We hire out sprayers, carriers and inspection gear to farms and building sites, and want one rubber-tracked robot chassis as the base for all of them.
Customers' equipment bolts on top, and an operator walking nearby drives it by radio.

1. Quantity: 100 a year.
2. Payload: 100 kg on a flat deck of at least 900 x 550 mm. The load's centre lies on the centre line, at most as far forward as the accessory flange.
3. Our accessory flange sits near the front edge. It needs a 46 mm centre hole, M8 bolts at the corners of a 118 mm square and one more in the middle of the square's front side. Payload cables need a separate opening of at least 75 x 50 mm.
4. Size: at most 1,200 mm long, narrow enough for a 750 mm gate, top of deck no higher than 450 mm.
5. Mass: at most 110 kg without payload, so that four people can lift it.
6. Ground: clear 50 mm stones between the tracks. Mean ground pressure, loaded, at most 12 kPa.
7. Speed at least 0.6 m/s. It must turn on the spot on dry concrete, fully loaded.
8. Stay put on a 15 degree slope with the power off.
9. Power: 48 V, with 1,600 W of drive power. Two hours of level driving per charge, charging without taking the battery out, and a 24 V, 1 A outlet for the payload.
10. Safety: stop when the radio signal is lost. Someone standing at either side or either end must be able to stop it by hand.
11. Weather: works in rain and mud.
12. Service with hand tools: track tension, battery, motors and wheels. A dead machine must be towable.

The designer's answer:

**What the ground and the load ask**

1. **Load cases.** The pieces add up to an estimated 117 kg. With 100 kg aboard that is 217 kg, or 2,129 N. Bridging a hollow on two opposite corners, one corner carries half, 1,065 N. That case, the turn on the spot and peak motor torque size most of the structure.

2. **Track width.** I place sprocket and idler 770 mm apart. A 120 mm track would sit only 4% under the pressure limit: 2,129 / (2 x 120 x 770) = 11.5 kPa. A bought 150 mm track with 60 mm pitch and 38 links gives 9.2 kPa.

**Where the frame goes**

3. **Beams inside the track loops.** Beams beside the tracks would take 80 of the 340 mm between them, and their axles would reach at least 75 mm out to the track's middle. So each side beam, a 60 x 40 x 4 tube, runs along the middle of its loop with wheels on both sides. The load then acts 22.5 mm from the axle's support.

4. **No suspension.** Sprung bogies would share the load better, but they put pivots in the mud. At walking pace I accept a rigid frame, so the frame takes the twist. The top beam, 50 x 30 x 2, joins the side beams between two wheels. On opposite corners it carries up to 532 x 770 / 335 = 1,220 N of shear. That bends it to 1,220 x 220 / 3,815 = 70 MPa beside its pads. Caps keep its ends square.

5. **Deck.** A 1,000 x 640 x 3 aluminium sheet lies on a frame of 30 x 30 x 2 steel tube. With 1,000 N at the flange, each rail sees 1,000 x 242.5 / 2 = 121 N m at its weakest bolt hole, or 90 MPa. A steel sheet of the same thickness would weigh about 10 kg more, but aluminium sags three times as far. At the flange's rear bolts, which take half the load, the sheet alone would give 0.17 x 500 x 284² / (70,000 x 3³) = 3.6 mm. So a bearer with rivet nuts runs under them, and bends to 250 x 171 / 1,340 = 32 MPa. Spread over the open panel behind, 100 kg bend the sheet to 0.38 x 1,000 x 460 / (560 x 3²) = 35 MPa, but it sags about 6 mm there, so heavy feet belong over the rails.

**Getting torque to the sprockets**

6. **Worm gearboxes, motors lengthwise.** In-line gearmotors lose on width: two of these 185 mm motors need 370 mm before any gears, and the tracks leave 340. A 50:1 worm box turns each motor forward, under the deck.

7. **Torque.** A turn on the spot at a friction of 0.7 needs 0.7 x 2,129 x 770 / (4 x 490) = 585 N per track, plus 53 N of rolling drag. On the sprocket's 114.6 mm radius that is 73 N m. An 800 W motor gives 2.55 x 50 x 0.66 = 84 N m. The gearbox is rated at 100 N m at 2,800 rpm and 135 at 1,400.

8. **Drive shaft.** The track pulls with 1,700 N of tension plus 730 N of drive, 65 mm outside the flange bearing. That is 158 N m, or 103 MPa in a 25 mm shaft of 42CrMo4. The UCF205 bearing takes 4.4 kN and the gearbox 1.95 kN. Peak motor torque raises all four by up to 30%.

9. **Motor plates.** Gearbox and flange bearing share a 12 mm plate, welded to the end member behind and to the main beam in front. The plate stands 57 mm above that beam, so a gusset ties its upper part down.

**Keeping the track on and the stones out**

10. **Wheels.** Three pairs of 140 mm road wheels and one pair of 210 mm idlers a side straddle the guide lugs. Each wheel has two sealed 6204 bearings, an O-ringed cap and the same 20 mm axle as all the others.

11. **Tension.** The idler's carrier slides in the side beam, 30 mm in and 10 mm out, pushed by an M16 screw. The fitter sets it by sag: 34.4 N/m x 0.77² / (8 x 0.003) = 850 N at 3 mm. A spring would soften the shock of a trapped stone, but needs length inside the loop. I leave it out.

12. **Runners.** The main beam crosses the lower run between sprocket and first wheel. A runner under each end meets a lifted track while its lugs are still 7 mm clear of the beam.

13. **Skid plate.** The gearboxes hang below the main beam, so a 2 mm plate dips 16 mm below that beam to cover them.

**Power, leads and stopping**

14. **Supply.** A 48 V, 20 Ah pack feeds a two-channel controller through a 60 A fuse, isolator and contactor. A converter makes 24 V for brakes, board and payload.

15. **Box and leads.** The aluminium box is gasketed and breathes through a membrane. Seven plugs on its rear wall take every lead from the chassis. Charge and payload sockets are in front.

16. **Stops.** Two buttons sit near opposite corners, left rear and right front, in series on two channels. Either one opens the contactor and sets the spring-applied brakes.

**Making 100 a year**
- Frame: sawn tube, a piece of angle and laser-cut plate, welded in a jig and powder-coated. No tooling beyond the jig.
- Deck: laser-cut aluminium, powder-coated on its own, so that the coats part it from the steel.
- Wheels: 1,200 road wheels a year justify a die. They are cast with 2 degrees of draft, then turned and tapped.
- Axles, shafts, hubs and caps: turned from bar. Sprockets: laser-cut plate, tumbled to spare the rubber.
- Skid plate, tray and box: laser-cut and folded.
- Bought: tracks, gearmotors, bearings, battery, switchgear, connectors, fasteners.

**Putting it together**
1. Weld the frame, ream the axle sleeves, coat, set the rivet nuts.
2. Fit carriers, axles and inner wheels while the middle is empty.
3. Lower in the gearmotors; fit shafts, bearings, hubs and sprockets.
4. Hook each track on its sprocket and swing it over the drawn-in inner idler. Then fit the outer wheels, so no lug has to climb a wheel.
5. Bolt in the floor frame from below, then the skid plate. Slide in the box from the front, bolt it down, then slide its lid in under the bearers.
6. Fit stop buttons, leads, battery, strap and deck. The deck's bolts get 10 N m, which spares the aluminium under their heads.

For service, the customer's equipment comes off first, then the deck on eight bolts and the battery on two more. A motor comes out after battery and tray. For the inner wheels, the floor frame drops out on four bolts.

**Against the brief**
- Quantity: met; nothing here needs a larger run.
- Payload and deck: met by calculation, 90 MPa in the rails, whose S235 yields at 235; deck 1,000 x 640.
- Flange and cable opening: met; the opening is 84 x 60.
- Size: met. At most 1,082 long with idlers out and moulding whiskers on, 661 wide over stop button and wheel caps, 405 high over the deck bolts.
- Mass: **missed**, about 117 kg against 110, even with the aluminium deck. Before release more than 7 kg must still come out of frame, motor plates and wheels, with their stresses worked out again. The model doesn't have this yet.
- Stones: met, 62 mm under the skid plate.
- Ground pressure: met, 9.2 kPa.
- Speed: met, 12 x 60 mm x 1 turn/s = 0.72 m/s.
- Turn on the spot: to be tested. At a friction of 0.8 it needs 83 N m of the rated 84. From rest the worm passes only about 36%, so starting the turn takes peak current: 5.1 x 50 x 0.36 = 92 N m. If it stalls, motors or gear ratio must change.
- Slope: met by calculation. Each motor shaft must hold 0.63 N m; each brake holds 4.
- 48 V and 1,600 W: met, two motors of 800 W.
- Two hours: to be tested. The pack allows 480 W on average. Rolling needs about 0.05 x 2,129 N x 0.72 m/s / 0.66 = 116 W at the motors' shafts, and the brakes take 40 W.
- Charging in place and 24 V outlet: met, with a charge socket on the box; the converter gives 5 A and feeds 2.9 A, the payload's 1 A included.
- Stops: met in layout; from the rear end a button is 100 mm round the left corner, from the right side 125 mm round the front one. Signal loss to be tested.
- Rain and mud: to be tested, the motors above all. Their purchase text must first name a sealing class.
- Service: met, though work on battery, motors or inner wheels starts with taking off the equipment and the deck.
- Towing: met by calculation, but slow. The worm gears lock against the track and the brakes have no hand release, so six bolts come out of each sprocket, which then turns free on its hub. Nothing else then holds the machine on a slope, so a rigid tow bar is coupled before the bolts come out and left on until they are back. Its 16 mm pin drops into an eye of 6 mm angle, welded to the end member and end posts. The hardest pull drags the loaded machine up a 15 degree slope with its tracks locked, 2,129 x (0.8 x cos 15° + sin 15°) = 2,196 N. That bends the end member by 2,196 x 316 / 4 = 173 N m, or 103 MPa at its middle bolt hole, 44% of yield.

Other weak spots: peak motor torque, 168 N m, exceeds the gearbox's continuous rating and is only for seconds at low speed. That stays open until the gearbox's maker allows it; otherwise the controller's peak current must come down, which weakens the start of a turn. With no recoil spring, a trapped stone loads track and idler directly. What it does to cords, axle and carrier must still be worked out before release.

design.py (build123d, millimetres) builds the pieces and their assembly, and ends with product, the parts list, where each made piece names the folder of its shop programs. Its other words: bodies: what moves as one, the first standing still; joins: how the copies of a body hold; joints: a tree, each at 0 in the pose drawn; stops: copies that meet at the end of a range; couples: gears, screws, belts and cables; followers: pushed along until they touch; rolls: how it runs on the floor; cables: drawn only; order: each copy with the way it comes from, and how far; show: about six seconds of the product at work; along: threaded on before the wire is fixed; carries: the load of its use; yearly: how many are made in a year; spec: the ratings, loads, sizes and flows of such a product; drives: what moves each axis; tools: tool points with their payload. Part 1 of 4:

FILE: design.py
"""Rubber-tracked robot chassis: a welded tube frame under a flat deck, on two tracks driven by worm gearmotors.

x runs across, y along (drive end at -y, idler end at +y), z up. Forward is +y, so the right side is +x.
"""

import math

from build123d import *


UP = (Align.CENTER, Align.CENTER, Align.MIN)
DOWN = (Align.CENTER, Align.CENTER, Align.MAX)
SIDES = {"right": 1, "left": -1}
CLEAR = {3: 3.4, 4: 4.5, 5: 5.5, 6: 6.6, 8: 9, 10: 11}  # clearance holes, ISO 273 medium
PITCH = {3: 0.5, 4: 0.7, 5: 0.8, 6: 1, 8: 1.25, 10: 1.5, 12: 1.75, 16: 2}  # coarse threads
LEAD_IN = 0.5

# Deck
DECK_L, DECK_W, DECK_T, DECK_R = 1000, 640, 3, 5
DECK_Z = 400
DECK_BOLT_X, DECK_BOLT_PITCH, DECK_BOLTS = 245, 295, 4
OPENING_W, OPENING_L, OPENING_Y, OPENING_R = 84, 60, 91, 1.5
MOUNT_Y, MOUNT_D, MOUNT_SQUARE = 390, 46, 118
MOUNT_BOLT_X, MOUNT_FRONT = [k * MOUNT_SQUARE / 2 for k in (-1, 0, 1)], MOUNT_Y + MOUNT_SQUARE / 2  # the mount's front row
EDGE_HOLE_D, EDGE_HOLE_INSET = 4, 12
EDGE_HOLE_Y, EDGE_HOLE_PITCH, EDGE_HOLES = -436, 258, 3
END_HOLE_X = (108, 267)

# Track; IN and OUT are measured inward and outward from the cords
TRACK_X, TRACK_W, TRACK_PITCH, TRACK_LINKS = 245, 150, 60, 38
BAND_IN, BAND_OUT, TREAD_OUT = 16, 8, 24
BAND_EDGE_W, BAND_EDGE_H = 11, 13
WINDOW_W, WINDOW_L = 24, 28
BLOCK_FOOT, BLOCK_TOP = (14, 73, 34), (17, 67, 20)  # from and to across the track, and length
BLOCK_JOG, BLOCK_JOG_FROM, BLOCK_JOG_TO = 9, 32, 50
WHISKER_D, WHISKER_H, WHISKER_AT = 1.6, 9, (24, 42, 60)
GUIDE_FOOT, GUIDE_TOP, GUIDE_H = (13, 33, 28), (15, 25, 12), 26
BLOCK_ROOT = 4

# Running gear
SPROCKET_TEETH, SPROCKET_Y, SPROCKET_PHASE = 12, -380, 24
SPROCKET_R = SPROCKET_TEETH * TRACK_PITCH / (2 * math.pi)
SPROCKET_Z = TREAD_OUT + SPROCKET_R
ROAD_D, ROAD_FIRST_Y, ROAD_PITCH, ROAD_PAIRS = 140, -135, 160, 3
ROAD_Z = TREAD_OUT + BAND_IN + ROAD_D / 2
ROAD_Y = [ROAD_FIRST_Y + k * ROAD_PITCH for k in range(ROAD_PAIRS)]
IDLER_D, IDLER_Y = 210, 390
IDLER_R = IDLER_D / 2 + BAND_IN
IDLER_Z = TREAD_OUT + IDLER_R

# Wheels; FACE is measured from the track's middle
WHEEL_FACE, RIM_W, RIM_T, RIM_EDGE = 63, 28, 7, 2
ROAD_WEB, IDLER_WEB, IDLER_BOSS_D = 11, 6, 88
HUB_D, HUB_L, HUB_LIP_D = 60, 39, 41
CAST_DRAFT, CAST_R, CAST_STOCK, HUB_STEP = 2, 3, 2, 1.5
SLOTS, SLOT_PCD, SLOT_W, SLOT_ARC = 3, 106, 15, 24
CAP_D, CAP_T, CAP_EDGE, CAP_SCREWS, CAP_PCD = 86, 11, 1.5, 3, 70
CAP_BORE, CAP_FLOOR, CAP_PLAY = 39, 3, 0.1
O_RING_BORE, O_RING_CORD, O_RING_AT, O_GROOVE_D, O_GROOVE_W = 44.5, 1.5, 4, 44.6, 2
BEARING_BORE, BEARING_D, BEARING_W, BEARING_RING, BEARING_LAND = 20, 47, 14, 28.6, 39  # 6204-2RS
SEAT_D = BEARING_D - 0.025  # N7, for the turning outer rings, which the cap also clamps
SLEEVE_D, SLEEVE_L, SLEEVE_HOLE = 28, 53, 28.2
SEAT_DEPTH = WHEEL_FACE - SLEEVE_L / 2
CAP_SPIGOT = SEAT_DEPTH - 2 * BEARING_W
AXLE_D, AXLE_THREAD, AXLE_L, AXLE_RELIEF_D, AXLE_RELIEF_W = 19.98, 12, 136, 9.4, 3  # a slip fit in bearings and sleeve
AXLE_SEAT_L = SLEEVE_L + 4 * BEARING_W - 4

# Tubes: width, height and wall; the corner radius is twice the wall
SQUARE_TUBE = (30, 30, 2)
SIDE_TUBE = (40, 60, 4)
MAIN_TUBE = (40, 60, 3)
SMALL_TUBE = (30, 50, 3)
TOP_TUBE = (30, 50, 2)
END_TUBE = (20, 60, 2)
POST_TUBE = (40, 20, 2)
SQUARE = SQUARE_TUBE[0]
VENT_D = 4

# Frame
BEAM_TOP = ROAD_Z + SIDE_TUBE[1] / 2
BEAM_BOTTOM = ROAD_Z - SIDE_TUBE[1] / 2
MAIN_Y, MAIN_L, BEAM_CAP_T, BEAM_CAP_INSET = -230, 570, 3, 1
SIDE_FROM, SIDE_TO = MAIN_Y + MAIN_TUBE[0] / 2, 330
TOP_BEAM_Y, TOP_BEAM_L = (ROAD_Y[1] + ROAD_Y[2]) / 2, 2 * TRACK_X + SIDE_TUBE[0]
PAD_W, PAD_L, PAD_T, PAD_R = 40, 40, 6, 2
PAD_WELD_ROOM, TOP_CAP_LAP = 5, 20  # between a pad and the top beam's cap, and how far that cap reaches down the side beam
PAD_X = (TOP_BEAM_L - PAD_W) / 2 - PAD_WELD_ROOM
TOP_CAP_H = TOP_CAP_LAP + PAD_T + TOP_TUBE[1] - BEAM_CAP_INSET
END_Y, END_Z, END_L = -459, 127, 336
END_FACE = END_Y - END_TUBE[0] / 2
END_TOP = END_Z + END_TUBE[1] / 2
GUSSET_L, GUSSET_H, GUSSET_TIP = 130, 38, 4
FRAME_TOP = DECK_Z - DECK_T
FRAME_UNDER = FRAME_TOP - SQUARE
FRAME_L = 940
BEARER_L = 2 * DECK_BOLT_X - SQUARE
POST_X, POST_FOOT = 145, BEAM_TOP + PAD_T + TOP_TUBE[1]
BEARER_Y = ((SQUARE - FRAME_L) / 2, TOP_BEAM_Y + SQUARE, MOUNT_FRONT, MOUNT_FRONT - MOUNT_SQUARE)  # the last two lie under the mount's bolts
TOW_W, TOW_LEG, TOW_T, TOW_R, TOW_TOP, TOW_HOLE, TOW_HOLE_AT = 80, 50, 6, 15, END_TOP + 25, 17, 30  # angle 50 x 50 x 6, for a tow bar's 16 mm pin
SKID_W, SKID_T, SKID_R, SKID_TOP, SKID_BOLT_Z, SKID_CORNER = 214, 2, 2, 124, 111, 10
SKID_BOLT_X, SKID_UNDER_BOLT_X = (-94, 0, 94), (-80, 80)
RIVET_NUT_D, RIVET_NUT_HEAD, RIVET_NUT_L, RIVET_NUT_NECK = 11, 12, 13, 5  # M8, as set

# Runner under each end of the main beam: a stone lifts the track's cores onto it while the guide lugs are still 7 clear of the beam
RUNNER_L, RUNNER_TOP, RUNNER_SOLE, RUNNER_NOSE, RUNNER_T, RUNNER_R, RUNNER_GAP = 100, 70, 56, 11, 10, 6, 7
RUNNER_H = BEAM_BOTTOM - TREAD_OUT - BAND_IN - RUNNER_GAP

# Two stop buttons hang just under the deck with their heads outside its edge: on the left side at the drive end, and at the opposite corner
SIDE_STOP_Y, FRONT_STOP_X, STOP_DROP, STOP_INSET = -400, 195, 25, 20
STOP_BRACKET_W, STOP_BRACKET_L, STOP_BRACKET_H, STOP_BRACKET_T, STOP_BRACKET_R, STOP_BRACKET_CORNER = 56, 62, 47, 3, 3, 6
RAIL_CLIP_Y, BEARER_CLIP_X, CLIP_PILOT = (-280, 0, 280), 125, 3.3  # for the clips of their leads

# Floor frame, bolted in between the inner wheels
FLOOR_X, FLOOR_Z, FLOOR_FROM, FLOOR_TO = 145, BEAM_TOP - SQUARE / 2, SIDE_FROM + PAD_T, 420
TIE_Y, TIE_L = (205, 400), 2 * FLOOR_X - SQUARE
LUG_W, LUG_L = 40, 2 * SQUARE

# Tensioner: its greased screw is turned until the upper run sags by 3 to 5 under its own weight, which is 850 to 500 N in each run
TENSION_RANGE = (-30, 10)  # drawn in to fit a track, and pushed out as the track stretches
CARRIER_FROM, CARRIER_TOP = 235, 185
CARRIER_FACE = IDLER_Y - SMALL_TUBE[1] / 2
CARRIER_BOTTOM = ROAD_Z - SMALL_TUBE[1] / 2
CARRIER_X = TRACK_X + (SIDE_TUBE[0] - SMALL_TUBE[0]) / 2 - SIDE_TUBE[2]  # the arm lies flat on the beam's outer wall
CLAMP_Y, CLAMP_BOLT = 280, 8
SLOT_Y, SLOT_L = CLAMP_Y + sum(TENSION_RANGE) / 2, TENSION_RANGE[1] - TENSION_RANGE[0] + CLAMP_BOLT
TENSION_Z, TENSION_THREAD, TENSION_SCREW_L, TENSION_DOME_R, LOCK_NUT_H = 163, 16, 100, 22, 8
TENSION_TIP = CARRIER_FACE - PAD_T
BLOCK_Y, BLOCK_W, BLOCK_T, BLOCK_R = 280, 36, 20, 6
BLOCK_H = TENSION_Z - BEAM_TOP + BLOCK_W / 2

# Worm gearbox NMRV063, 50:1; sizes from its output axis
GEAR_X, GEAR_RATIO, GEAR_CENTRES = 99, 50, 63
GEAR_W, GEAR_HALF_L, GEAR_UP, GEAR_DOWN = 103, 72, 102, 72
GEAR_FOOT_W, GEAR_FOOT_T, GEAR_FOOT_HOLES, GEAR_SKIN = 20, 10, (85, 124), 6
GEAR_RIBS, GEAR_RIB_PITCH, GEAR_RIB_W, GEAR_RAIL_W, GEAR_RAIL_X = 7, 8, 3, 7, (35, 48)
GEAR_PANEL, GEAR_GROOVE_W, GEAR_GROOVE_AT, GEAR_RELIEF = (48, 7), 1.2, 4, 1
GEAR_COVER_H, GEAR_COVER_T, GEAR_COVER_SCREW = 56, 3, 10
GEAR_FACE, GEAR_FACE_D, GEAR_PILOT_D, GEAR_PILOT_H, GEAR_PCD, GEAR_TAP_L = 53, 110, 80, 3, 95, 14
GEAR_INPUT, GEAR_NECK_D, GEAR_FLANGE_T = 95, 60, 10
GEAR_SLEEVE_D, GEAR_WHEEL_D, GEAR_WHEEL_W, WORM_D, WORM_JOURNAL, WORM_HEAD_D = 45, 100, 20, 25, 20, 30
GEAR_BEARING_D, GEAR_BEARING_W, GEAR_BEARING_AT, GEAR_SEAL_D, GEAR_SEAL_W = 75, 16, 22, 65, 10
GEAR_LIP_GRIP, GEAR_SHELL_GRIP = 0.9, 0.2  # how far the seal's rubber gives on sleeve and bore
GEAR_END = GEAR_FACE + GEAR_PILOT_H

# Brushless brake motor; sizes from its flange
MOTOR_RPM, MOTOR_TORQUE, GEAR_EFFICIENCY = 3000, 2.55, 0.66
MOTOR_SQUARE, MOTOR_FLANGE_T, MOTOR_PCD, MOTOR_PILOT_D, MOTOR_PILOT_H = 90, 8, 100, 50, 3
MOTOR_D, MOTOR_WALL, MOTOR_L, MOTOR_COVER_L = 88, 4, 140, 45
MOTOR_SHAFT_D, MOTOR_SHAFT_L, MOTOR_KEY = 14, 30, 5
STATOR_FROM, STATOR_L, STATOR_BORE, STATOR_SLOTS, COIL_L, AIR_GAP = 26, 80, 46, 12, 10, 0.5
SHIELD_T, HALL_AT, BRAKE_D, BRAKE_DISC_D, BRAKE_DISC_T, BRAKE_L = 12, 122, 78, 60, 6, 32
OUTLET_Y, OUTLET_L, OUTLET_W, OUTLET_H, OUTLET_GLAND, OUTLET_PITCH = 100, 36, 50, 84, 73, 20  # lead box on top of the motor
MOTOR_Y, MOTOR_Z = SPROCKET_Y + GEAR_INPUT, SPROCKET_Z + GEAR_CENTRES

# Motor plate, drive shaft and sprocket
PLATE_X, PLATE_T, PLATE_H, PLATE_CORNER, PLATE_BORE = GEAR_X + GEAR_FACE, 12, 116, 12, 46
PLATE_FROM, PLATE_TO = END_Y + END_TUBE[0] / 2, MAIN_Y - MAIN_TUBE[0] / 2
PLATE_WINDOW_D, PLATE_WINDOW_AT = 50, 90
PLATE_GUSSET_L, PLATE_GUSSET_H, PLATE_GUSSET_TIP, PLATE_GUSSET_SNIPE = 32, 50, 8, 6
PLATE_PILOT_D, PLATE_PILOT_H, PLATE_SINK_D = GEAR_PILOT_D + 0.04, GEAR_PILOT_H + 1, 18.4
GEAR_SCREW_L, GEAR_SCREW_HEAD = 25, 17.92  # sunk so that it ends short of the floor of the gearbox's M8 x 14
UCF_SQUARE, UCF_BOLTS, UCF_HOLE, UCF_FLANGE_T, UCF_HUB_D, UCF_H = 95, 70, 12, 14, 68, 27  # UCF205
UCF_MID, UCF_SEAT, UCF_OUTER_W, UCF_INNER_D, UCF_INNER_W, UCF_INNER_AT = 16, 52, 17, 33.7, 34.1, 1.7
SHAFT_D, SHAFT_PLAY, COLLAR_D, COLLAR_R, COLLAR_PLAY, SHAFT_SHORT, SHAFT_TAP_L = 25, 0.01, 31, 1, 1.5, 1, 20
KEY_W, KEY_H, KEY_L, KEY_DEPTH = 8, 7, 63, 4  # DIN 6885, in gearbox and hub
KEY_ROOM = 0.3
KEYWAY_TOP = SHAFT_D / 2 - KEY_DEPTH + KEY_H + KEY_ROOM  # how far a hub's keyway reaches from the axis
DRIVE_HUB_D, DRIVE_HUB_L, DRIVE_FLANGE_D, DRIVE_FLANGE_T = 40, 44, 86, 10
SPROCKET_T, SPROCKET_BOLTS, SPROCKET_PCD, SPROCKET_PLAY = 10, 6, 68, 0.3
SPROCKET_TIP_R, TOOTH_ROOT_W, TOOTH_TIP_W, TOOTH_R = 120, 24, 13, 4
LIGHTENING_D, LIGHTENING_PCD = 40, 136
END_WASHER_D, END_WASHER_T = 46, 4  # for towing, the six bolts come out: the sprocket then turns free on its hub, and this washer keeps it on
DRIVE_HUB_X = TRACK_X - SPROCKET_T / 2 - DRIVE_FLANGE_T
DRIVE_BOSS_L = DRIVE_HUB_X - PLATE_X - PLATE_T - UCF_INNER_AT - UCF_INNER_W
SHAFT_X = GEAR_X - GEAR_END + SHAFT_SHORT
# Places along the drive shaft, from its inner end
COLLAR_FROM = GEAR_X + GEAR_END + COLLAR_PLAY - SHAFT_X
COLLAR_TO = PLATE_X + PLATE_T + UCF_INNER_AT - SHAFT_X
SHAFT_L = DRIVE_HUB_X + DRIVE_HUB_L - SHAFT_SHORT - SHAFT_X
GEAR_KEY_AT = GEAR_X - SHAFT_X
HUB_KEY_AT = DRIVE_HUB_X + (DRIVE_HUB_L - DRIVE_BOSS_L) / 2 - SHAFT_X

# The skid plate dips under the gearboxes as a pan as wide as both, and a ramp leads up to the main beam; places from the end member's face
PAN_W, PAN_DIP, PAN_WIDE_FROM, PAN_HEEL, PAN_RAMP = 2 * PLATE_X, 16, 24, 45, 20
SKID_L, RAMP_TOP = SIDE_FROM - END_FACE, PLATE_TO - END_FACE
PAN_FROM, PAN_TO = PAN_DIP / math.tan(math.radians(PAN_HEEL)) - SKID_T / 2, RAMP_TOP - PAN_DIP / math.tan(math.radians(PAN_RAMP))

# Battery, tray and strap
SHEET_T, SHEET_R = 2, 2
BATTERY_W, BATTERY_L, BATTERY_H, BATTERY_Y = 200, 146, 195, 6
TERMINAL_X, TERMINAL_Y, TERMINAL_D, TERMINAL_H = 82, 45, 22, 20  # toward the box, so that no lead crosses the strap
HANDLE_L, HANDLE_W, HANDLE_H, HANDLE_T = 124, 16, 38, 10
TRAY_L, TRAY_SPAN, TRAY_LIP_W, TRAY_LIP_H, TRAY_BOLT_Y = 144, 316, 150, 46, 52
TRAY_Z = FLOOR_Z - SQUARE / 2 + 8  # above the underside of the rails and ties, which meet a rock first
CUSHION_W, CUSHION_L, CUSHION_T, CUSHION_Y, CUSHION_RISE = 120, 36, 8, 45, 6  # closed-cell foam
CUSHION_SQUEEZE, CUSHION_TOUCH = 2, 0.3  # the strap clamps the battery from above; the cushions round it only touch, so that it lifts out
TRAY_W, TRAY_LIP_AT, TRAY_DRAIN_D = BATTERY_W + 2 * (CUSHION_T - CUSHION_TOUCH), BATTERY_L / 2 + CUSHION_T - CUSHION_TOUCH, 10
BATTERY_Z = TRAY_Z + SHEET_T + CUSHION_T - CUSHION_SQUEEZE
STRAP_W = CUSHION_L
STRAP_UNDER = BATTERY_Z + BATTERY_H + CUSHION_T - CUSHION_SQUEEZE

# Control box, sealed at every wall and breathing through a membrane
BOX_W, BOX_L, BOX_H, BOX_Y, BOX_FLANGE = 270, 240, 150, 295, 18
BOX_WALL_H = BOX_H - SHEET_T
GLAND_Y, PANEL_Y, BOX_FLOOR, BOX_TOP = BOX_Y - BOX_L / 2, BOX_Y + BOX_L / 2, BEAM_TOP + SHEET_T, BEAM_TOP + BOX_H
BOX_BOLT_X = 110
GASKET_T, GASKET_SQUEEZE, GASKET_HOLE, LID_R = 3, 1, 7.5, 6
LID_W, LID_L = BOX_W + 2 * BOX_FLANGE, BOX_L + 2 * BOX_FLANGE
LID_Z = BOX_TOP + GASKET_T - GASKET_SQUEEZE
LID_INSET, LID_SCREW_PITCH = 8, 95
LID_SCREWS = [at for s in (1, -1) for k in (-1, 0, 1) for at in ((s * (LID_W / 2 - LID_INSET), k * LID_SCREW_PITCH), (k * LID_SCREW_PITCH, s * (LID_L / 2 - LID_INSET)))]
LID_STANDOFF_HOLE, LID_STANDOFF_L = 7.1, SHEET_T + GASKET_T - GASKET_SQUEEZE  # the lid comes down hard on these
CLINCH_HOLE, STANDOFF_HOLE, STANDOFF_L = 5.4, 4.2, 10
LEAD_X, PHASE_Z, SIGNAL_Z = 114, 262, 220
STOP_LEAD_X, STOP_LEAD_Z, INLET_Z, BREATHER_AT = 66, 240, 230, (50, 170)
PANEL_Z, PAYLOAD_X, ISOLATOR_X, CHARGE_X, AERIAL_X = 245, -55, 30, 85, -92
BOARD_FUSE_X, CHARGE_FUSE_X, PANEL_FUSE_Z = -15, 72, 205
PANEL_HOLE, AERIAL_HOLE, SMALL_NECK, NECK_PLAY = 22.3, 6.5, 12, 0.2
# Sealed round connectors: thread, ways, contact diameter and amperes. No plug fits another kind's socket
CONNECTORS = {"Battery": (29, 2, 6, 80), "Motor": (21, 3, 3, 40), "Signal": (13, 7, 1, 5), "Stop": (13, 4, 1, 5), "Charge": (21, 2, 3, 30), "Payload": (21, 4, 3, 30)}
SOCKET_PLACES = {  # x and z on their walls
    "Battery": [(0, INLET_Z)],
    **{use: [(x, z), (-x, z)] for use, x, z in (("Motor", LEAD_X, PHASE_Z), ("Signal", LEAD_X, SIGNAL_Z), ("Stop", STOP_LEAD_X, STOP_LEAD_Z))},
    "Charge": [(CHARGE_X, PANEL_Z)], "Payload": [(PAYLOAD_X, PANEL_Z)]}
PLUGGED, CAPPED = ("Battery", "Motor", "Signal", "Stop"), ("Charge", "Payload")  # in the gland wall, and in the switch wall
CONTROLLER_W, CONTROLLER_L, CONTROLLER_H, CONTROLLER_Y, CONTROLLER_HOLES = 176, 86, 36, 266, (164, 60)
CONTACTOR_AT, CONTACTOR_D, CONTACTOR_H, CONTACTOR_HOLES = (14, 350), 40, 44, 54
FUSE_AT, FUSE_W, FUSE_L, FUSE_H, FUSE_HOLES = (112, 262), 26, 84, 22, 72
CONVERTER_AT, CONVERTER_W, CONVERTER_L, CONVERTER_BODY, CONVERTER_H, CONVERTER_HOLES = (73, 348), 74, 74, 52, 32, 63
DIODE_AT, DIODE_W, DIODE_L, DIODE_H, DIODE_HOLES = (121, 340), 16, 50, 16, 40
RECEIVER_AT, RECEIVER_SIZE = (-112, 280), (26, 46, 15)
BOARD_W, BOARD_L, BOARD_T, BOARD_R, BOARD_AT, BOARD_HOLES, BOARD_HOLE_D = 90, 80, 1.6, 3, (-54, 362), (82, 72), 3.2
BOARD_Z = BEAM_TOP + STANDOFF_L
BOARD_PLUGS = {"supply": (37, -14), "contactor": (39, 14), "payload": (2, 33), "receiver": (-39, -16),
               "side stop": (-29, -34), "left brake": (-17, -34), "right brake": (-7, -34), "front stop": (6, -34), "command": (24, -34)}


def grid(centre, span):
    """The four corners of a hole pattern."""
    return [(centre[0] + i * span[0] / 2, centre[1] + j * span[1] / 2) for i in (-1, 1) for j in (-1, 1)]


def ring(pcd, count, start=0):
    """The places on a bolt circle."""
    return [(pcd / 2 * math.cos(math.radians(start + k * 360 / count)), pcd / 2 * math.sin(math.radians(start + k * 360 / count))) for k in range(count)]


DECK_BOLT_Y = [(k - (DECK_BOLTS - 1) / 2) * DECK_BOLT_PITCH for k in range(DECK_BOLTS)]
FLOOR_BOLT_Y = [BATTERY_Y + k * TRAY_BOLT_Y for k in (-1, 1, 0)]
BOX_BOLTS = [(s * BOX_BOLT_X, y) for y in TIE_Y for s in (1, -1)]
CONTROLLER_SCREWS = grid((0, CONTROLLER_Y), CONTROLLER_HOLES)
EARED = ((CONTACTOR_AT, CONTACTOR_HOLES), (FUSE_AT, FUSE_HOLES), (CONVERTER_AT, CONVERTER_HOLES), (DIODE_AT, DIODE_HOLES))
FLOOR_SCREWS = CONTROLLER_SCREWS + [(x, y + s * holes / 2) for (x, y), holes in EARED for s in (1, -1)]
BOARD_SCREWS = grid(BOARD_AT, BOARD_HOLES)
GLAND_HOLES, PANEL_HOLES = [[(*at, CONNECTORS[use][0] + NECK_PLAY) for use in uses for at in SOCKET_PLACES[use]] for uses in (PLUGGED, CAPPED)]
GLAND_HOLES += [(*BREATHER_AT, SMALL_NECK + NECK_PLAY)]
PANEL_HOLES += [(ISOLATOR_X, PANEL_Z, PANEL_HOLE), (AERIAL_X, PANEL_Z, AERIAL_HOLE)] + [(x, PANEL_FUSE_Z, SMALL_NECK + NECK_PLAY) for x in (BOARD_FUSE_X, CHARGE_FUSE_X)]
FLOOR_HOLES = [(*at, CLEAR[8]) for at in BOX_BOLTS] + [(*at, CLINCH_HOLE) for at in FLOOR_SCREWS] + [(*at, STANDOFF_HOLE) for at in BOARD_SCREWS]


# ---------------------------------------------------------------- deck and frame

def make_deck():
    with BuildPart() as deck:
        with BuildSketch():
            RectangleRounded(DECK_W, DECK_L, DECK_R)
            with Locations((0, OPENING_Y)):
                RectangleRounded(OPENING_W, OPENING_L, OPENING_R, mode=Mode.SUBTRACT)
        extrude(amount=DECK_T)
        with GridLocations(2 * DECK_BOLT_X, DECK_BOLT_PITCH, 2, DECK_BOLTS):
            Hole(CLEAR[8] / 2)
        with Locations((0, MOUNT_Y)):  # flange mount for an accessory
            Hole(MOUNT_D / 2)
            with Locations(*grid((0, 0), (MOUNT_SQUARE, MOUNT_SQUARE)), (0, MOUNT_SQUARE / 2)):
                Hole(CLEAR[8] / 2)
        for side in SIDES.values():  # holes for a cover
            with Locations(*[(side * (DECK_W / 2 - EDGE_HOLE_INSET), EDGE_HOLE_Y + k * EDGE_HOLE_PITCH) for k in range(EDGE_HOLES)]):
                Hole(EDGE_HOLE_D / 2)
            with Locations(*[(side * x, EDGE_HOLE_INSET - DECK_L / 2) for x in END_HOLE_X]):
                Hole(EDGE_HOLE_D / 2)
    return deck.part


def tube_section(tube):
    width, height, wall = tube
    with BuildSketch() as section:
        RectangleRounded(width, height, 2 * wall)
        RectangleRounded(width - 2 * wall, height - 2 * wall, wall, mode=Mode.SUBTRACT)
    return section.sketch


def rivet_nut_seat(wall):
    """The countersunk hole of a rivet nut, sunk from z = 0 through one wall."""
    with BuildPart() as seat:
        Cylinder(RIVET_NUT_D / 2, wall + 1, align=DOWN)
        Cone(RIVET_NUT_D / 2, RIVET_NUT_HEAD / 2, (RIVET_NUT_HEAD - RIVET_NUT_D) / 2, align=DOWN)
    return seat.part


def make_deck_rail():
    with BuildPart() as rail:
        extrude(Plane.XZ * tube_section(SQUARE_TUBE), amount=FRAME_L / 2, both=True)
        with Locations(*[(0, y, SQUARE / 2) for y in DECK_BOLT_Y]):
            add(rivet_nut_seat(SQUARE_TUBE[2]), mode=Mode.SUBTRACT)
        with Locations(*[(0, y, 0) for y in RAIL_CLIP_Y]):
            Cylinder(CLIP_PILOT / 2, SQUARE, align=DOWN, mode=Mode.SUBTRACT)
    return rail.part


def make_deck_bearer():
    """All four are alike, and their holes vent them in welding. The two at the front take the rivet nuts of the deck's mount, the one behind them two clips."""
    with BuildPart() as bearer:
        extrude(Plane.YZ * tube_section(SQUARE_TUBE), amount=BEARER_L / 2, both=True)
        with Locations(*[(x, 0, SQUARE / 2) for x in MOUNT_BOLT_X]):
            add(rivet_nut_seat(SQUARE_TUBE[2]), mode=Mode.SUBTRACT)
        with GridLocations(2 * BEARER_CLIP_X, 0, 2, 1):
            Cylinder(CLIP_PILOT / 2, SQUARE, align=DOWN, mode=Mode.SUBTRACT)
    return bearer.part


def make_post():
    with BuildPart() as post:
        extrude(tube_section(SQUARE_TUBE), amount=FRAME_TOP - POST_FOOT)
    return post.part


def make_end_post():
    with BuildPart() as post:
        extrude(tube_section(POST_TUBE), amount=FRAME_UNDER - END_TOP)
        with Locations((0, 0, SQUARE)):
            Cylinder(VENT_D / 2, SQUARE, rotation=(-90, 0, 0), align=UP, mode=Mode.SUBTRACT)
    return post.part


def make_gusset():
    with BuildPart() as gusset:
        with BuildSketch():
            Polygon((0, 0), (0, -GUSSET_H), (GUSSET_L, -GUSSET_TIP), (GUSSET_L, 0), align=None)
        extrude(amount=PAD_T)
    return gusset.part


def make_end_member():
    with BuildPart() as member:
        extrude(Plane.YZ * tube_section(END_TUBE), amount=END_L / 2, both=True)
        with Locations(*[Location((x, -END_TUBE[0] / 2, SKID_BOLT_Z - END_Z), (90, 0, 0)) for x in SKID_BOLT_X]):
            add(rivet_nut_seat(END_TUBE[2]), mode=Mode.SUBTRACT)
    return member.part


def make_tow_eye():
    """An angle with its back on y = 0 and its top on z = 0; the flat leg takes the tow bar's upright pin."""
    with BuildPart() as eye:
        with BuildSketch(Plane.YZ) as section:
            Polygon((0, 0), (-TOW_LEG, 0), (-TOW_LEG, -TOW_T), (-TOW_T, -TOW_T), (-TOW_T, -TOW_LEG), (0, -TOW_LEG), align=None)
            fillet([section.vertices().sort_by_distance((-TOW_T, -TOW_T))[0]], TOW_T)
        extrude(amount=TOW_W / 2, both=True)
        fillet(eye.edges().filter_by(Axis.Z).group_by(Axis.Y)[0], TOW_R)
        with Locations((0, -TOW_HOLE_AT, 0)):
            Hole(TOW_HOLE / 2)
    return eye.part


def make_main_beam():
    with BuildPart() as beam:
        extrude(Plane.YZ * tube_section(MAIN_TUBE), amount=MAIN_L / 2, both=True)
        with Locations(*[Location((x, 0, -MAIN_TUBE[1] / 2), (180, 0, 0)) for x in SKID_UNDER_BOLT_X],
                       *[Location((side * FLOOR_X, MAIN_TUBE[0] / 2, FLOOR_Z - SQUARE - ROAD_Z), (-90, 0, 0)) for side in SIDES.values()]):
            add(rivet_nut_seat(MAIN_TUBE[2]), mode=Mode.SUBTRACT)
    return beam.part


def make_beam_cap():
    with BuildPart() as cap:
        with BuildSketch():
            RectangleRounded(MAIN_TUBE[1] - 2 * BEAM_CAP_INSET, MAIN_TUBE[0] - 2 * BEAM_CAP_INSET, 2 * MAIN_TUBE[2] - BEAM_CAP_INSET)
        extrude(amount=BEAM_CAP_T)
    return cap.part


def make_side_beam():
    """Its slotted wall faces +x; the left beam is the right one turned over."""
    with BuildPart() as beam:
        extrude(Plane.XZ.offset(-SIDE_TO) * tube_section(SIDE_TUBE), amount=SIDE_TO - SIDE_FROM)
        with BuildSketch(Plane.YZ):
            with Locations(*[(y, 0) for y in ROAD_Y]):
                Circle(SLEEVE_HOLE / 2)
        extrude(amount=SIDE_TUBE[0], both=True, mode=Mode.SUBTRACT)
        with BuildSketch(Plane.YZ):
            with Locations((SLOT_Y, 0)):  # the slot's ends stop the carrier
                SlotOverall(SLOT_L, CLEAR[CLAMP_BOLT])
        extrude(amount=SIDE_TUBE[0], mode=Mode.SUBTRACT)
    return beam.part


def make_axle_sleeve():
    with BuildPart() as sleeve:
        Cylinder(SLEEVE_D / 2, SLEEVE_L)
        Hole(BEARING_BORE / 2)
        chamfer(sleeve.edges().filter_by(GeomType.CIRCLE), LEAD_IN)
    return sleeve.part


def make_top_beam():
    with BuildPart() as beam:
        extrude(Plane.YZ * tube_section(TOP_TUBE), amount=TOP_BEAM_L / 2, both=True)
        with Locations(*[Location((side * (FLOOR_X - SQUARE), 0, -TOP_TUBE[1] / 2), (180, 0, 0)) for side in SIDES.values()]):
            add(rivet_nut_seat(TOP_TUBE[2]), mode=Mode.SUBTRACT)
    return beam.part


def make_top_beam_cap():
    """Keeps the top beam's end square when the frame twists, and ties it to the side beam's outer wall; its lower edge lies on x = 0."""
    with BuildPart() as cap:
        with BuildSketch():
            RectangleRounded(TOP_CAP_H, TOP_TUBE[0] - 2 * BEAM_CAP_INSET, 2 * TOP_TUBE[2] - BEAM_CAP_INSET, align=(Align.MIN, Align.CENTER))
        extrude(amount=BEAM_CAP_T)
    return cap.part


def make_pad():
    with BuildPart() as pad:
        with BuildSketch():
            RectangleRounded(PAD_W, PAD_L, PAD_R)
        extrude(amount=PAD_T)
    return pad.part


def make_floor_rail():
    with BuildPart() as rail:
        extrude(Plane.XZ.offset(-FLOOR_TO) * tube_section(SQUARE_TUBE), amount=FLOOR_TO - FLOOR_FROM)
        with Locations(*[(0, y, SQUARE / 2) for y in FLOOR_BOLT_Y]):
            add(rivet_nut_seat(SQUARE_TUBE[2]), mode=Mode.SUBTRACT)
    return rail.part


def make_floor_tie():
    with BuildPart() as tie:
        extrude(Plane.YZ * tube_section(SQUARE_TUBE), amount=TIE_L / 2, both=True)
        with Locations(*[(side * BOX_BOLT_X, 0, SQUARE / 2) for side in SIDES.values()]):
            add(rivet_nut_seat(SQUARE_TUBE[2]), mode=Mode.SUBTRACT)
    return tie.part


def make_rail_lug():
    """Its hole lies on the origin, and its other half, toward +x, is welded to a floor rail."""
    with BuildPart() as lug:
        with BuildSketch():
            with Locations((SQUARE / 2, 0)):
                RectangleRounded(LUG_L, LUG_W, PAD_R)
        extrude(amount=PAD_T)
        Hole(CLEAR[8] / 2)
    return lug.part


def make_motor_plate():
    """The gearbox sits on z = 0 and the flange bearing on the other face; x runs along the chassis. Its square front edge is welded to the main beam over that beam's whole height."""
    with BuildPart() as plate:
        with BuildSketch() as outline:
            with Locations(((PLATE_FROM + PLATE_TO) / 2 - SPROCKET_Y, 0)):
                Rectangle(PLATE_TO - PLATE_FROM, PLATE_H)
            chamfer(outline.vertices().group_by(Axis.X)[0], PLATE_CORNER)
        extrude(amount=PLATE_T)
        Hole(PLATE_BORE / 2)
        with Locations((PLATE_WINDOW_AT, 0)):
            Hole(PLATE_WINDOW_D / 2)
        Cylinder(PLATE_PILOT_D / 2, PLATE_PILOT_H, align=UP, mode=Mode.SUBTRACT)  # pilot of an NMRV063
        Cone(PLATE_PILOT_D / 2 + LEAD_IN, PLATE_PILOT_D / 2, LEAD_IN, align=UP, mode=Mode.SUBTRACT)
        with Locations((0, 0, PLATE_T)):
            with PolarLocations(GEAR_PCD / 2, 4, 45):
                CounterSinkHole(CLEAR[8] / 2, PLATE_SINK_D / 2, counter_sink_angle=90)
            with PolarLocations(UCF_BOLTS / math.sqrt(2), 4):  # M10, for a UCF205
                Hole(10 / 2)
    return plate.part


def make_motor_plate_gusset():
    """Ties the motor plate's edge, on x = 0, to the main beam's top, on y = 0; its snipe clears the weld between the two."""
    with BuildPart() as gusset:
        with BuildSketch():
            Polygon((PLATE_GUSSET_SNIPE, 0), (PLATE_GUSSET_L, 0), (PLATE_GUSSET_L, PLATE_GUSSET_TIP), (PLATE_GUSSET_TIP, PLATE_GUSSET_H), (0, PLATE_GUSSET_H), (0, PLATE_GUSSET_SNIPE), align=None)
        extrude(amount=PAD_T)
    return gusset.part


def make_track_runner():
    """Stands on edge between the two rows of guide lugs; its sole lies on y = 0."""
    half = [(RUNNER_SOLE / 2, 0), (RUNNER_L / 2, RUNNER_NOSE), (RUNNER_TOP / 2, RUNNER_H)]
    with BuildPart() as runner:
        with BuildSketch() as outline:
            Polygon(*half, *[(-x, y) for x, y in half[::-1]], align=None)
            fillet([v for v in outline.vertices() if v.Y < RUNNER_H - 1], RUNNER_R)
        extrude(amount=RUNNER_T)
    return runner.part


def bent_section(points, thickness, radius):
    """The section of a bent sheet whose middle runs through the points."""
    with BuildSketch() as section:
        with BuildLine():
            FilletPolyline(*points, radius=radius + thickness / 2)
            offset(amount=thickness / 2, side=Side.BOTH, kind=Kind.ARC)
        make_face()
        xs, ys = zip(*points)
        low, high = [min(xs) - thickness, min(ys) - thickness], [max(xs) + thickness, max(ys) + thickness]
        for end, inner in ((points[0], points[1]), (points[-1], points[-2])):  # square ends
            along = 0 if end[1] == inner[1] else 1
            (high if end[along] > inner[along] else low)[along] = end[along]
        with Locations(tuple(low)):
            Rectangle(high[0] - low[0], high[1] - low[1], align=Align.MIN, mode=Mode.INTERSECT)
    return section.sketch


def skid_outline(rear, step, front):
    """Narrow from its rear edge to the step, and as wide as the pan from there on."""
    half = [(SKID_W / 2, rear), (SKID_W / 2, step), (PAN_W / 2, step), (PAN_W / 2, front)]
    with BuildSketch() as outline:
        Polygon(*half, *[(-x, y) for x, y in half[::-1]], align=None)
        for width, radius in ((SKID_W, SKID_R), (PAN_W, SKID_CORNER)):
            fillet([outline.vertices().sort_by_distance((side * width / 2, step))[0] for side in SIDES.values()], radius)
    return outline.sketch


def make_skid_plate():
    """Guards the gearboxes; its origin lies under the end member's face, level with the main beam's underside."""
    half = SKID_T / 2
    middle = [(-half, SKID_TOP - BEAM_BOTTOM), (-half, -half), (PAN_FROM, -half - PAN_DIP), (PAN_TO, -half - PAN_DIP), (RAMP_TOP, -half), (SKID_L, -half)]
    with BuildPart() as skid:
        extrude(Plane.YZ * bent_section(middle, SKID_T, SKID_R), amount=PAN_W / 2, both=True)
        extrude(skid_outline(-SKID_T, PAN_WIDE_FROM, SKID_L), amount=SKID_TOP - BEAM_BOTTOM, both=True, mode=Mode.INTERSECT)
        fillet(skid.edges().filter_by(Axis.Y).group_by(Axis.Z)[-1], SKID_CORNER)
        with Locations(*[Location((x, 0, SKID_BOLT_Z - BEAM_BOTTOM), (90, 0, 0)) for x in SKID_BOLT_X], *[(x, MAIN_Y - END_FACE, 0) for x in SKID_UNDER_BOLT_X]):
            Cylinder(CLEAR[8] / 2, 2 * SKID_T, mode=Mode.SUBTRACT)
    return skid.part


def make_stop_bracket():
    """The face that is welded under the deck's frame lies on z = 0, and the face that takes the button on y = 0."""
    half = STOP_BRACKET_T / 2
    with BuildPart() as bracket:
        extrude(Plane.YZ * bent_section([(half, STOP_BRACKET_H), (half, half), (STOP_BRACKET_L, half)], STOP_BRACKET_T, STOP_BRACKET_R), amount=STOP_BRACKET_W / 2, both=True)
        fillet(bracket.edges().filter_by(Axis.Y).group_by(Axis.Z)[-1], STOP_BRACKET_CORNER)
        with Locations(Location((0, 0, STOP_DROP), (90, 0, 0))):  # for a 22 mm button
            Cylinder(PANEL_HOLE / 2, 2 * STOP_BRACKET_T, mode=Mode.SUBTRACT)
    return bracket.part


# ---------------------------------------------------------------- tensioner

def make_tension_block():
    with BuildPart() as block:
        with BuildSketch() as outline:
            Rectangle(BLOCK_W, BLOCK_H, align=(Align.CENTER, Align.MIN))
            fillet(outline.vertices().group_by(Axis.Y)[-1], BLOCK_R)
        extrude(amount=BLOCK_T)
        with Locations((0, TENSION_Z - BEAM_TOP)):
            Hole(TENSION_THREAD / 2)
    return block.part


def make_carrier_arm():
    with BuildPart() as arm:
        extrude(Plane.XZ * tube_section(SMALL_TUBE), amount=CARRIER_FACE - CARRIER_FROM)
        with Locations(Location((SMALL_TUBE[0] / 2, CLAMP_Y - CARRIER_FACE, 0), (0, 90, 0))):
            add(rivet_nut_seat(SMALL_TUBE[2]), mode=Mode.SUBTRACT)
    return arm.part


def make_carrier_post():
    with BuildPart() as post:
        extrude(Plane.XY.offset(CARRIER_BOTTOM - IDLER_Z) * tube_section(SMALL_TUBE), amount=CARRIER_TOP - CARRIER_BOTTOM)
        Cylinder(SLEEVE_HOLE / 2, 2 * SMALL_TUBE[0], rotation=(0, 90, 0), mode=Mode.SUBTRACT)
    return post.part


# ---------------------------------------------------------------- wheels

def wheel_back(diameter, web):
    """The back of a wheel's section, which stays as cast: from the step on the hub, over the web, to the rim."""
    lean = math.tan(math.radians(CAST_DRAFT))
    hub, boss, rim = HUB_D / 2 + HUB_STEP, IDLER_BOSS_D / 2, diameter / 2 - RIM_T
    ring_for_screws = [(boss, -ROAD_WEB), (boss + 2 * (ROAD_WEB - web), -web)] if web < ROAD_WEB else []
    return [(hub, -RIM_W), (hub + (RIM_W - ROAD_WEB) * lean, -ROAD_WEB), *ring_for_screws, (rim - (RIM_W - web) * lean, -web), (rim, -RIM_W)]


def wheel_section(diameter, web):
    """Half the section of a wheel, face on y = 0."""
    back, bore, lip, outside = wheel_back(diameter, web), SEAT_D / 2, HUB_LIP_D / 2, diameter / 2
    with BuildSketch() as section:
        Polygon((bore + 1, 0), (bore, -1), (bore, -SEAT_DEPTH), (lip, -SEAT_DEPTH), (lip, -HUB_L), (HUB_D / 2, -HUB_L), (HUB_D / 2, -RIM_W), *back,
                (outside - RIM_EDGE, -RIM_W), (outside, RIM_EDGE - RIM_W), (outside, -RIM_EDGE), (outside - RIM_EDGE, 0), align=None)
        fillet([section.vertices().sort_by_distance(corner)[0] for corner in (back[1], back[-2])], CAST_R)
    return section.sketch


def wheel_slots(front=0):
    """The cored slots of a road wheel, from so far before its face to behind its web."""
    lean = math.tan(math.radians(CAST_DRAFT))
    with BuildPart() as slot:
        for z in (front, -ROAD_WEB - CAST_R):
            with BuildSketch(Plane.XY.offset(z)):
                SlotArc(CenterArc((0, 0), SLOT_PCD / 2, -SLOT_ARC / 2, SLOT_ARC), SLOT_W - 2 * z * lean)
        loft(ruled=True)
    with BuildPart() as slots:
        with PolarLocations(0, SLOTS):
            add(slot.part)
    return slots.part


def make_road_wheel():
    with BuildPart() as wheel:
        revolve(Plane.XZ * wheel_section(ROAD_D, ROAD_WEB), axis=Axis.Z)
        add(wheel_slots(), mode=Mode.SUBTRACT)
        with PolarLocations(CAP_PCD / 2, CAP_SCREWS):
            Hole(5 / 2)
    return wheel.part


def make_idler():
    with BuildPart() as wheel:
        revolve(Plane.XZ * wheel_section(IDLER_D, IDLER_WEB), axis=Axis.Z)
        with PolarLocations(CAP_PCD / 2, CAP_SCREWS):
            Hole(5 / 2)
    return wheel.part


def make_hub_cap():
    """Its spigot holds the bearings' outer rings against the hub's lip."""
    spigot = (BEARING_D - CAP_PLAY) / 2
    with BuildPart() as cap:
        with BuildSketch(Plane.XZ):
            Polygon((0, CAP_T), (0, CAP_T - CAP_FLOOR), (CAP_BORE / 2, CAP_T - CAP_FLOOR), (CAP_BORE / 2, -CAP_SPIGOT), (spigot - LEAD_IN, -CAP_SPIGOT), (spigot, LEAD_IN - CAP_SPIGOT),
                    (spigot, 0), (CAP_D / 2, 0), (CAP_D / 2, CAP_T - CAP_EDGE), (CAP_D / 2 - CAP_EDGE, CAP_T), align=None)
            with Locations((O_GROOVE_D / 2, -O_RING_AT)):
                Rectangle(O_RING_CORD, O_GROOVE_W, align=(Align.MIN, Align.CENTER), mode=Mode.SUBTRACT)
        revolve(axis=Axis.Z)
        with PolarLocations(CAP_PCD / 2, CAP_SCREWS):
            Hole(CLEAR[5] / 2)
    return cap.part


def make_axle():
    seat, end, thread = AXLE_SEAT_L / 2, AXLE_L / 2, AXLE_THREAD / 2
    with BuildPart() as axle:
        with BuildSketch(Plane.XZ):
            Polygon((0, 0), (AXLE_D / 2, 0), (AXLE_D / 2, seat - LEAD_IN), (AXLE_D / 2 - LEAD_IN, seat), (AXLE_RELIEF_D / 2, seat), (AXLE_RELIEF_D / 2, seat + AXLE_RELIEF_W),
                    (thread, seat + AXLE_RELIEF_W), (thread, end - 1), (thread - 1, end), (0, end), align=None)
        revolve(axis=Axis.Z)
        mirror(about=Plane.XY)
    return axle.part


# ---------------------------------------------------------------- drive

def make_drive_shaft():
    """Its inner end lies on z = 0, and both keyways face +x. The hub clamps the flange bearing against its collar, and it floats in the gearbox."""
    seat = (SHAFT_D - SHAFT_PLAY) / 2
    with BuildPart() as shaft:
        with BuildSketch(Plane.XZ) as section:
            Polygon((0, 0), (seat - 1, 0), (seat, 1), (seat, COLLAR_FROM), (COLLAR_D / 2, COLLAR_FROM), (COLLAR_D / 2, COLLAR_TO), (seat, COLLAR_TO),
                    (seat, SHAFT_L - 1), (seat - 1, SHAFT_L), (0, SHAFT_L), align=None)
            fillet([section.vertices().sort_by_distance((seat, at))[0] for at in (COLLAR_FROM, COLLAR_TO)], COLLAR_R)
        revolve(axis=Axis.Z)
        with BuildSketch(Plane.YZ.offset(SHAFT_D / 2 - KEY_DEPTH)):
            with Locations((0, GEAR_KEY_AT), (0, HUB_KEY_AT)):
                SlotOverall(KEY_L, KEY_W, rotation=90)
        extrude(amount=KEY_DEPTH, mode=Mode.SUBTRACT)
        with Locations((0, 0, SHAFT_L)):
            Cylinder(8 / 2, SHAFT_TAP_L, align=DOWN, mode=Mode.SUBTRACT)
    return shaft.part


def make_sprocket_hub():
    """The flange's back lies on z = 0; the boss behind it reaches the flange bearing."""
    bore, spigot, flange = SHAFT_D / 2, DRIVE_HUB_D / 2, DRIVE_FLANGE_D / 2
    with BuildPart() as hub:
        with BuildSketch(Plane.XZ):
            Polygon((bore + LEAD_IN, -DRIVE_BOSS_L), (spigot - 1, -DRIVE_BOSS_L), (spigot, 1 - DRIVE_BOSS_L), (spigot, 0), (flange - LEAD_IN, 0), (flange, LEAD_IN),
                    (flange, DRIVE_FLANGE_T - LEAD_IN), (flange - LEAD_IN, DRIVE_FLANGE_T), (spigot, DRIVE_FLANGE_T),
                    (spigot, DRIVE_HUB_L - 1), (spigot - 1, DRIVE_HUB_L), (bore, DRIVE_HUB_L), (bore, LEAD_IN - DRIVE_BOSS_L), align=None)
        revolve(axis=Axis.Z)
        with Locations((0, 0, -DRIVE_BOSS_L)):
            Box(KEYWAY_TOP, KEY_W, DRIVE_BOSS_L + DRIVE_HUB_L, align=(Align.MIN, Align.CENTER, Align.MIN), mode=Mode.SUBTRACT)
        with PolarLocations(SPROCKET_PCD / 2, SPROCKET_BOLTS):
            Hole(8 / 2)
    return hub.part

def make_sprocket():
    """Its teeth enter the track's windows, and the track's cores lie on the roots between them."""
    root = SPROCKET_R - BAND_IN
    with BuildPart() as sprocket:
        with BuildSketch() as outline:
            Circle(root)
            with PolarLocations(0, SPROCKET_TEETH):
                Polygon((root - 2, -TOOTH_ROOT_W / 2), (SPROCKET_TIP_R, -TOOTH_TIP_W / 2), (SPROCKET_TIP_R, TOOTH_TIP_W / 2), (root - 2, TOOTH_ROOT_W / 2), align=None)
            fillet([v for v in outline.vertices() if math.hypot(v.X, v.Y) > root - 1], TOOTH_R)
        extrude(amount=SPROCKET_T)
        Hole((DRIVE_HUB_D + SPROCKET_PLAY) / 2)
        with PolarLocations(SPROCKET_PCD / 2, SPROCKET_BOLTS):
            Hole(CLEAR[8] / 2)
        with PolarLocations(LIGHTENING_PCD / 2, SPROCKET_BOLTS, 180 / SPROCKET_BOLTS):
            Hole(LIGHTENING_D / 2)
    return sprocket.part


def make_end_washer():
    with BuildPart() as washer:
        Cylinder(END_WASHER_D / 2, END_WASHER_T, align=UP)
        Hole(CLEAR[8] / 2)
    return washer.part


# ---------------------------------------------------------------- battery tray and control box

def make_battery_tray():
    """Hangs between the floor rails; its underside lies on z = 0."""
    half, wall, flange = SHEET_T / 2, (TRAY_W + SHEET_T) / 2, BEAM_TOP - TRAY_Z + SHEET_T / 2
    lip = TRAY_LIP_AT + half
    with BuildPart() as tray:
        extrude(Plane.XZ * bent_section([(-TRAY_SPAN / 2, flange), (-wall, flange), (-wall, half), (wall, half), (wall, flange), (TRAY_SPAN / 2, flange)], SHEET_T, SHEET_R), amount=TRAY_L / 2, both=True)
        extrude(Plane.YZ * bent_section([(-lip, TRAY_LIP_H), (-lip, half), (lip, half), (lip, TRAY_LIP_H)], SHEET_T, SHEET_R), amount=TRAY_LIP_W / 2, both=True)
        with GridLocations(2 * FLOOR_X, TRAY_BOLT_Y, 2, 3):
            Hole(CLEAR[8] / 2)
        Hole(TRAY_DRAIN_D / 2)
    return tray.part


def make_battery_strap():
    """Its feet lie on z = 0, on the tray's flanges."""
    half, wall, top = SHEET_T / 2, (TRAY_W + SHEET_T) / 2, STRAP_UNDER - BEAM_TOP - SHEET_T / 2
    with BuildPart() as strap:
        extrude(Plane.XZ * bent_section([(-TRAY_SPAN / 2, half), (-wall, half), (-wall, top), (wall, top), (wall, half), (TRAY_SPAN / 2, half)], SHEET_T, SHEET_R), amount=STRAP_W / 2, both=True)
        with GridLocations(2 * FLOOR_X, 0, 2, 1):
            Hole(CLEAR[8] / 2)
    return strap.part


def make_battery_cushion():
    with BuildPart() as cushion:
        with BuildSketch():
            RectangleRounded(CUSHION_W, CUSHION_L, CUSHION_T)
        extrude(amount=CUSHION_T)
    return cushion.part


def make_control_box():
    """Floor and sides, folded from one sheet; the underside lies on z = 0."""
    half, wall = SHEET_T / 2, (BOX_W - SHEET_T) / 2
    with BuildPart() as box:
        extrude(Plane.XZ * bent_section([(-wall, BOX_WALL_H), (-wall, half), (wall, half), (wall, BOX_WALL_H)], SHEET_T, SHEET_R), amount=BOX_L / 2 - SHEET_T, both=True)
        for x, y, d in FLOOR_HOLES:
            with Locations((x, y - BOX_Y)):
                Hole(d / 2)
    return box.part


def box_wall(holes):
    """An end of the control box, with its lower edge on y = 0."""
    with BuildPart() as wall:
        with BuildSketch() as outline:
            Rectangle(BOX_W, BOX_WALL_H, align=(Align.CENTER, Align.MIN))
            fillet(outline.vertices().group_by(Axis.Y)[0], SHEET_R + SHEET_T)
        extrude(amount=SHEET_T)
        for x, z, d in holes:
            with Locations((x, z - BEAM_TOP)):
                Hole(d / 2)
    return wall.part


def make_gland_wall():
    return box_wall(GLAND_HOLES)


def make_switch_wall():
    return box_wall(PANEL_HOLES)


def lid_frame(thickness, hole):
    with BuildPart() as frame:
        with BuildSketch():
            RectangleRounded(LID_W, LID_L, LID_R)
            RectangleRounded(BOX_W - 2 * SHEET_T, BOX_L - 2 * SHEET_T, SHEET_R, mode=Mode.SUBTRACT)
        extrude(amount=thickness)
        with Locations(*LID_SCREWS):
            Hole(hole / 2)
    return frame.part


def make_box_flange():
    return lid_frame(SHEET_T, LID_STANDOFF_HOLE)


def make_lid():
    with BuildPart() as lid:
        with BuildSketch():
            RectangleRounded(LID_W, LID_L, LID_R)
        extrude(amount=SHEET_T)
        with Locations(*LID_SCREWS):
            Hole(CLEAR[4] / 2)
    return lid.part


def make_lid_gasket():
    return lid_frame(GASKET_T, GASKET_HOLE)


def make_control_board():
    with BuildPart() as board:
        with BuildSketch():
            RectangleRounded(BOARD_W, BOARD_L, BOARD_R)
        extrude(amount=BOARD_T)
        with GridLocations(*BOARD_HOLES, 2, 2):
            Hole(BOARD_HOLE_D / 2)
    return board.part


# ---------------------------------------------------------------- bought: track

TRACK_SPAN = IDLER_Y - SPROCKET_Y
TRACK_RISE = 2 * math.atan2(IDLER_Z - SPROCKET_Z, TRACK_SPAN)  # slope of the upper run
TRACK_L = 2 * TRACK_SPAN + SPROCKET_R * (math.pi - TRACK_RISE) + IDLER_R * (math.pi + TRACK_RISE)


def on_track(links):
    """The place on the cords so many links past the sprocket's first tooth: x across, z outward."""
    s = (links * TRACK_L / TRACK_LINKS + SPROCKET_R * (math.radians(SPROCKET_PHASE) - TRACK_RISE)) % TRACK_L
    first, second = SPROCKET_R * (math.pi - TRACK_RISE), IDLER_R * (math.pi + TRACK_RISE)
    if s < first + TRACK_SPAN:
        centre, radius, turn, run = (SPROCKET_Y, SPROCKET_Z), SPROCKET_R, TRACK_RISE + min(s, first) / SPROCKET_R, max(s - first, 0)
    else:
        s -= first + TRACK_SPAN
        centre, radius, turn, run = (IDLER_Y, IDLER_Z), IDLER_R, math.pi + min(s, second) / IDLER_R, max(s - second, 0)
    return Pos(0, *centre) * Rot(math.degrees(turn), 0, 0) * Pos(0, -run, radius)


def track_loop(out):
    """The area inside the line that runs so far outside the cords."""
    sprocket, idler, normal = SPROCKET_R + out, IDLER_R + out, Vector(-math.sin(TRACK_RISE), math.cos(TRACK_RISE))
    a, b = Vector(SPROCKET_Y, SPROCKET_Z), Vector(IDLER_Y, IDLER_Z)
    with BuildSketch() as loop:
        with BuildLine():
            Line(b + normal * idler, a + normal * sprocket)
            ThreePointArc(a + normal * sprocket, a + Vector(-sprocket, 0), a + Vector(0, -sprocket))
            Line(a + Vector(0, -sprocket), b + Vector(0, -idler))
            ThreePointArc(b + Vector(0, -idler), b + Vector(idler, 0), b + normal * idler)
        make_face()
    return loop.sketch


def tread_block(whiskers):
    with BuildPart() as block:
        for (inner, outer, length), height in ((BLOCK_FOOT, BAND_OUT - BLOCK_ROOT), (BLOCK_TOP, TREAD_OUT)):
            spine = [(inner, -BLOCK_JOG / 2), (BLOCK_JOG_FROM, -BLOCK_JOG / 2), (BLOCK_JOG_TO, BLOCK_JOG / 2), (outer, BLOCK_JOG / 2)]
            with BuildSketch(Plane.XY.offset(height)):
                Polygon(*[(x, y - length / 2) for x, y in spine], *[(x, y + length / 2) for x, y in spine[::-1]], align=None)
        loft(ruled=True)
        if whiskers:
            with Locations(*[(x, (k - 1) * BLOCK_JOG / 2, TREAD_OUT) for k, x in enumerate(WHISKER_AT)]):
                Box(WHISKER_D, WHISKER_D, WHISKER_H, align=UP)
    return block.part


def guide_lug():
    with BuildPart() as lug:
        for (inner, outer, length), height in ((GUIDE_FOOT, 1 - BAND_IN), (GUIDE_TOP, -BAND_IN - GUIDE_H)):
            with BuildSketch(Plane.XY.offset(height)):
                with Locations(((inner + outer) / 2, 0)):
                    Rectangle(outer - inner, length)
        loft(ruled=True)
    return lug.part


def make_track():
    """Lies round the sprocket and the idler, with the floor on z = 0."""
    blocks = [on_track(k + 0.5 - side / 4) * Rot(0, 0, 90 - 90 * side) for k in range(TRACK_LINKS) for side in (1, -1)]
    aloft = [(place * Pos(0, 0, TREAD_OUT)).position.Z > 2 * WHISKER_H for place in blocks]
    with BuildPart() as track:
        extrude(Plane.YZ * track_loop(BAND_OUT), amount=TRACK_W / 2, both=True)
        hollow = [(-TRACK_W / 2, BAND_EDGE_H), (BAND_EDGE_W - TRACK_W / 2, 0), (TRACK_W / 2 - BAND_EDGE_W, 0), (TRACK_W / 2, BAND_EDGE_H)]
        loft([Plane.YZ.offset(x) * track_loop(flare - BAND_IN) for x, flare in hollow], ruled=True, mode=Mode.SUBTRACT)
        with Locations(*[on_track(k) for k in range(TRACK_LINKS)]):
            Box(WINDOW_W, WINDOW_L, 3 * BAND_IN, mode=Mode.SUBTRACT)
        with Locations(*[on_track(k + 0.5) * Rot(0, 0, turn) for k in range(TRACK_LINKS) for turn in (0, 180)]):
            add(guide_lug())
        for whiskers in (True, False):  # the floor flattens the whiskers under it
            with Locations(*[place for place, free in zip(blocks, aloft) if free == whiskers]):
                add(tread_block(whiskers))
        split(bisect_by=Plane.XY)
    return track.part


# ---------------------------------------------------------------- bought: gearbox and motor

ALONG_X, ALONG_Y = (0, 90, 0), (-90, 0, 0)
RUNNING = 0.05
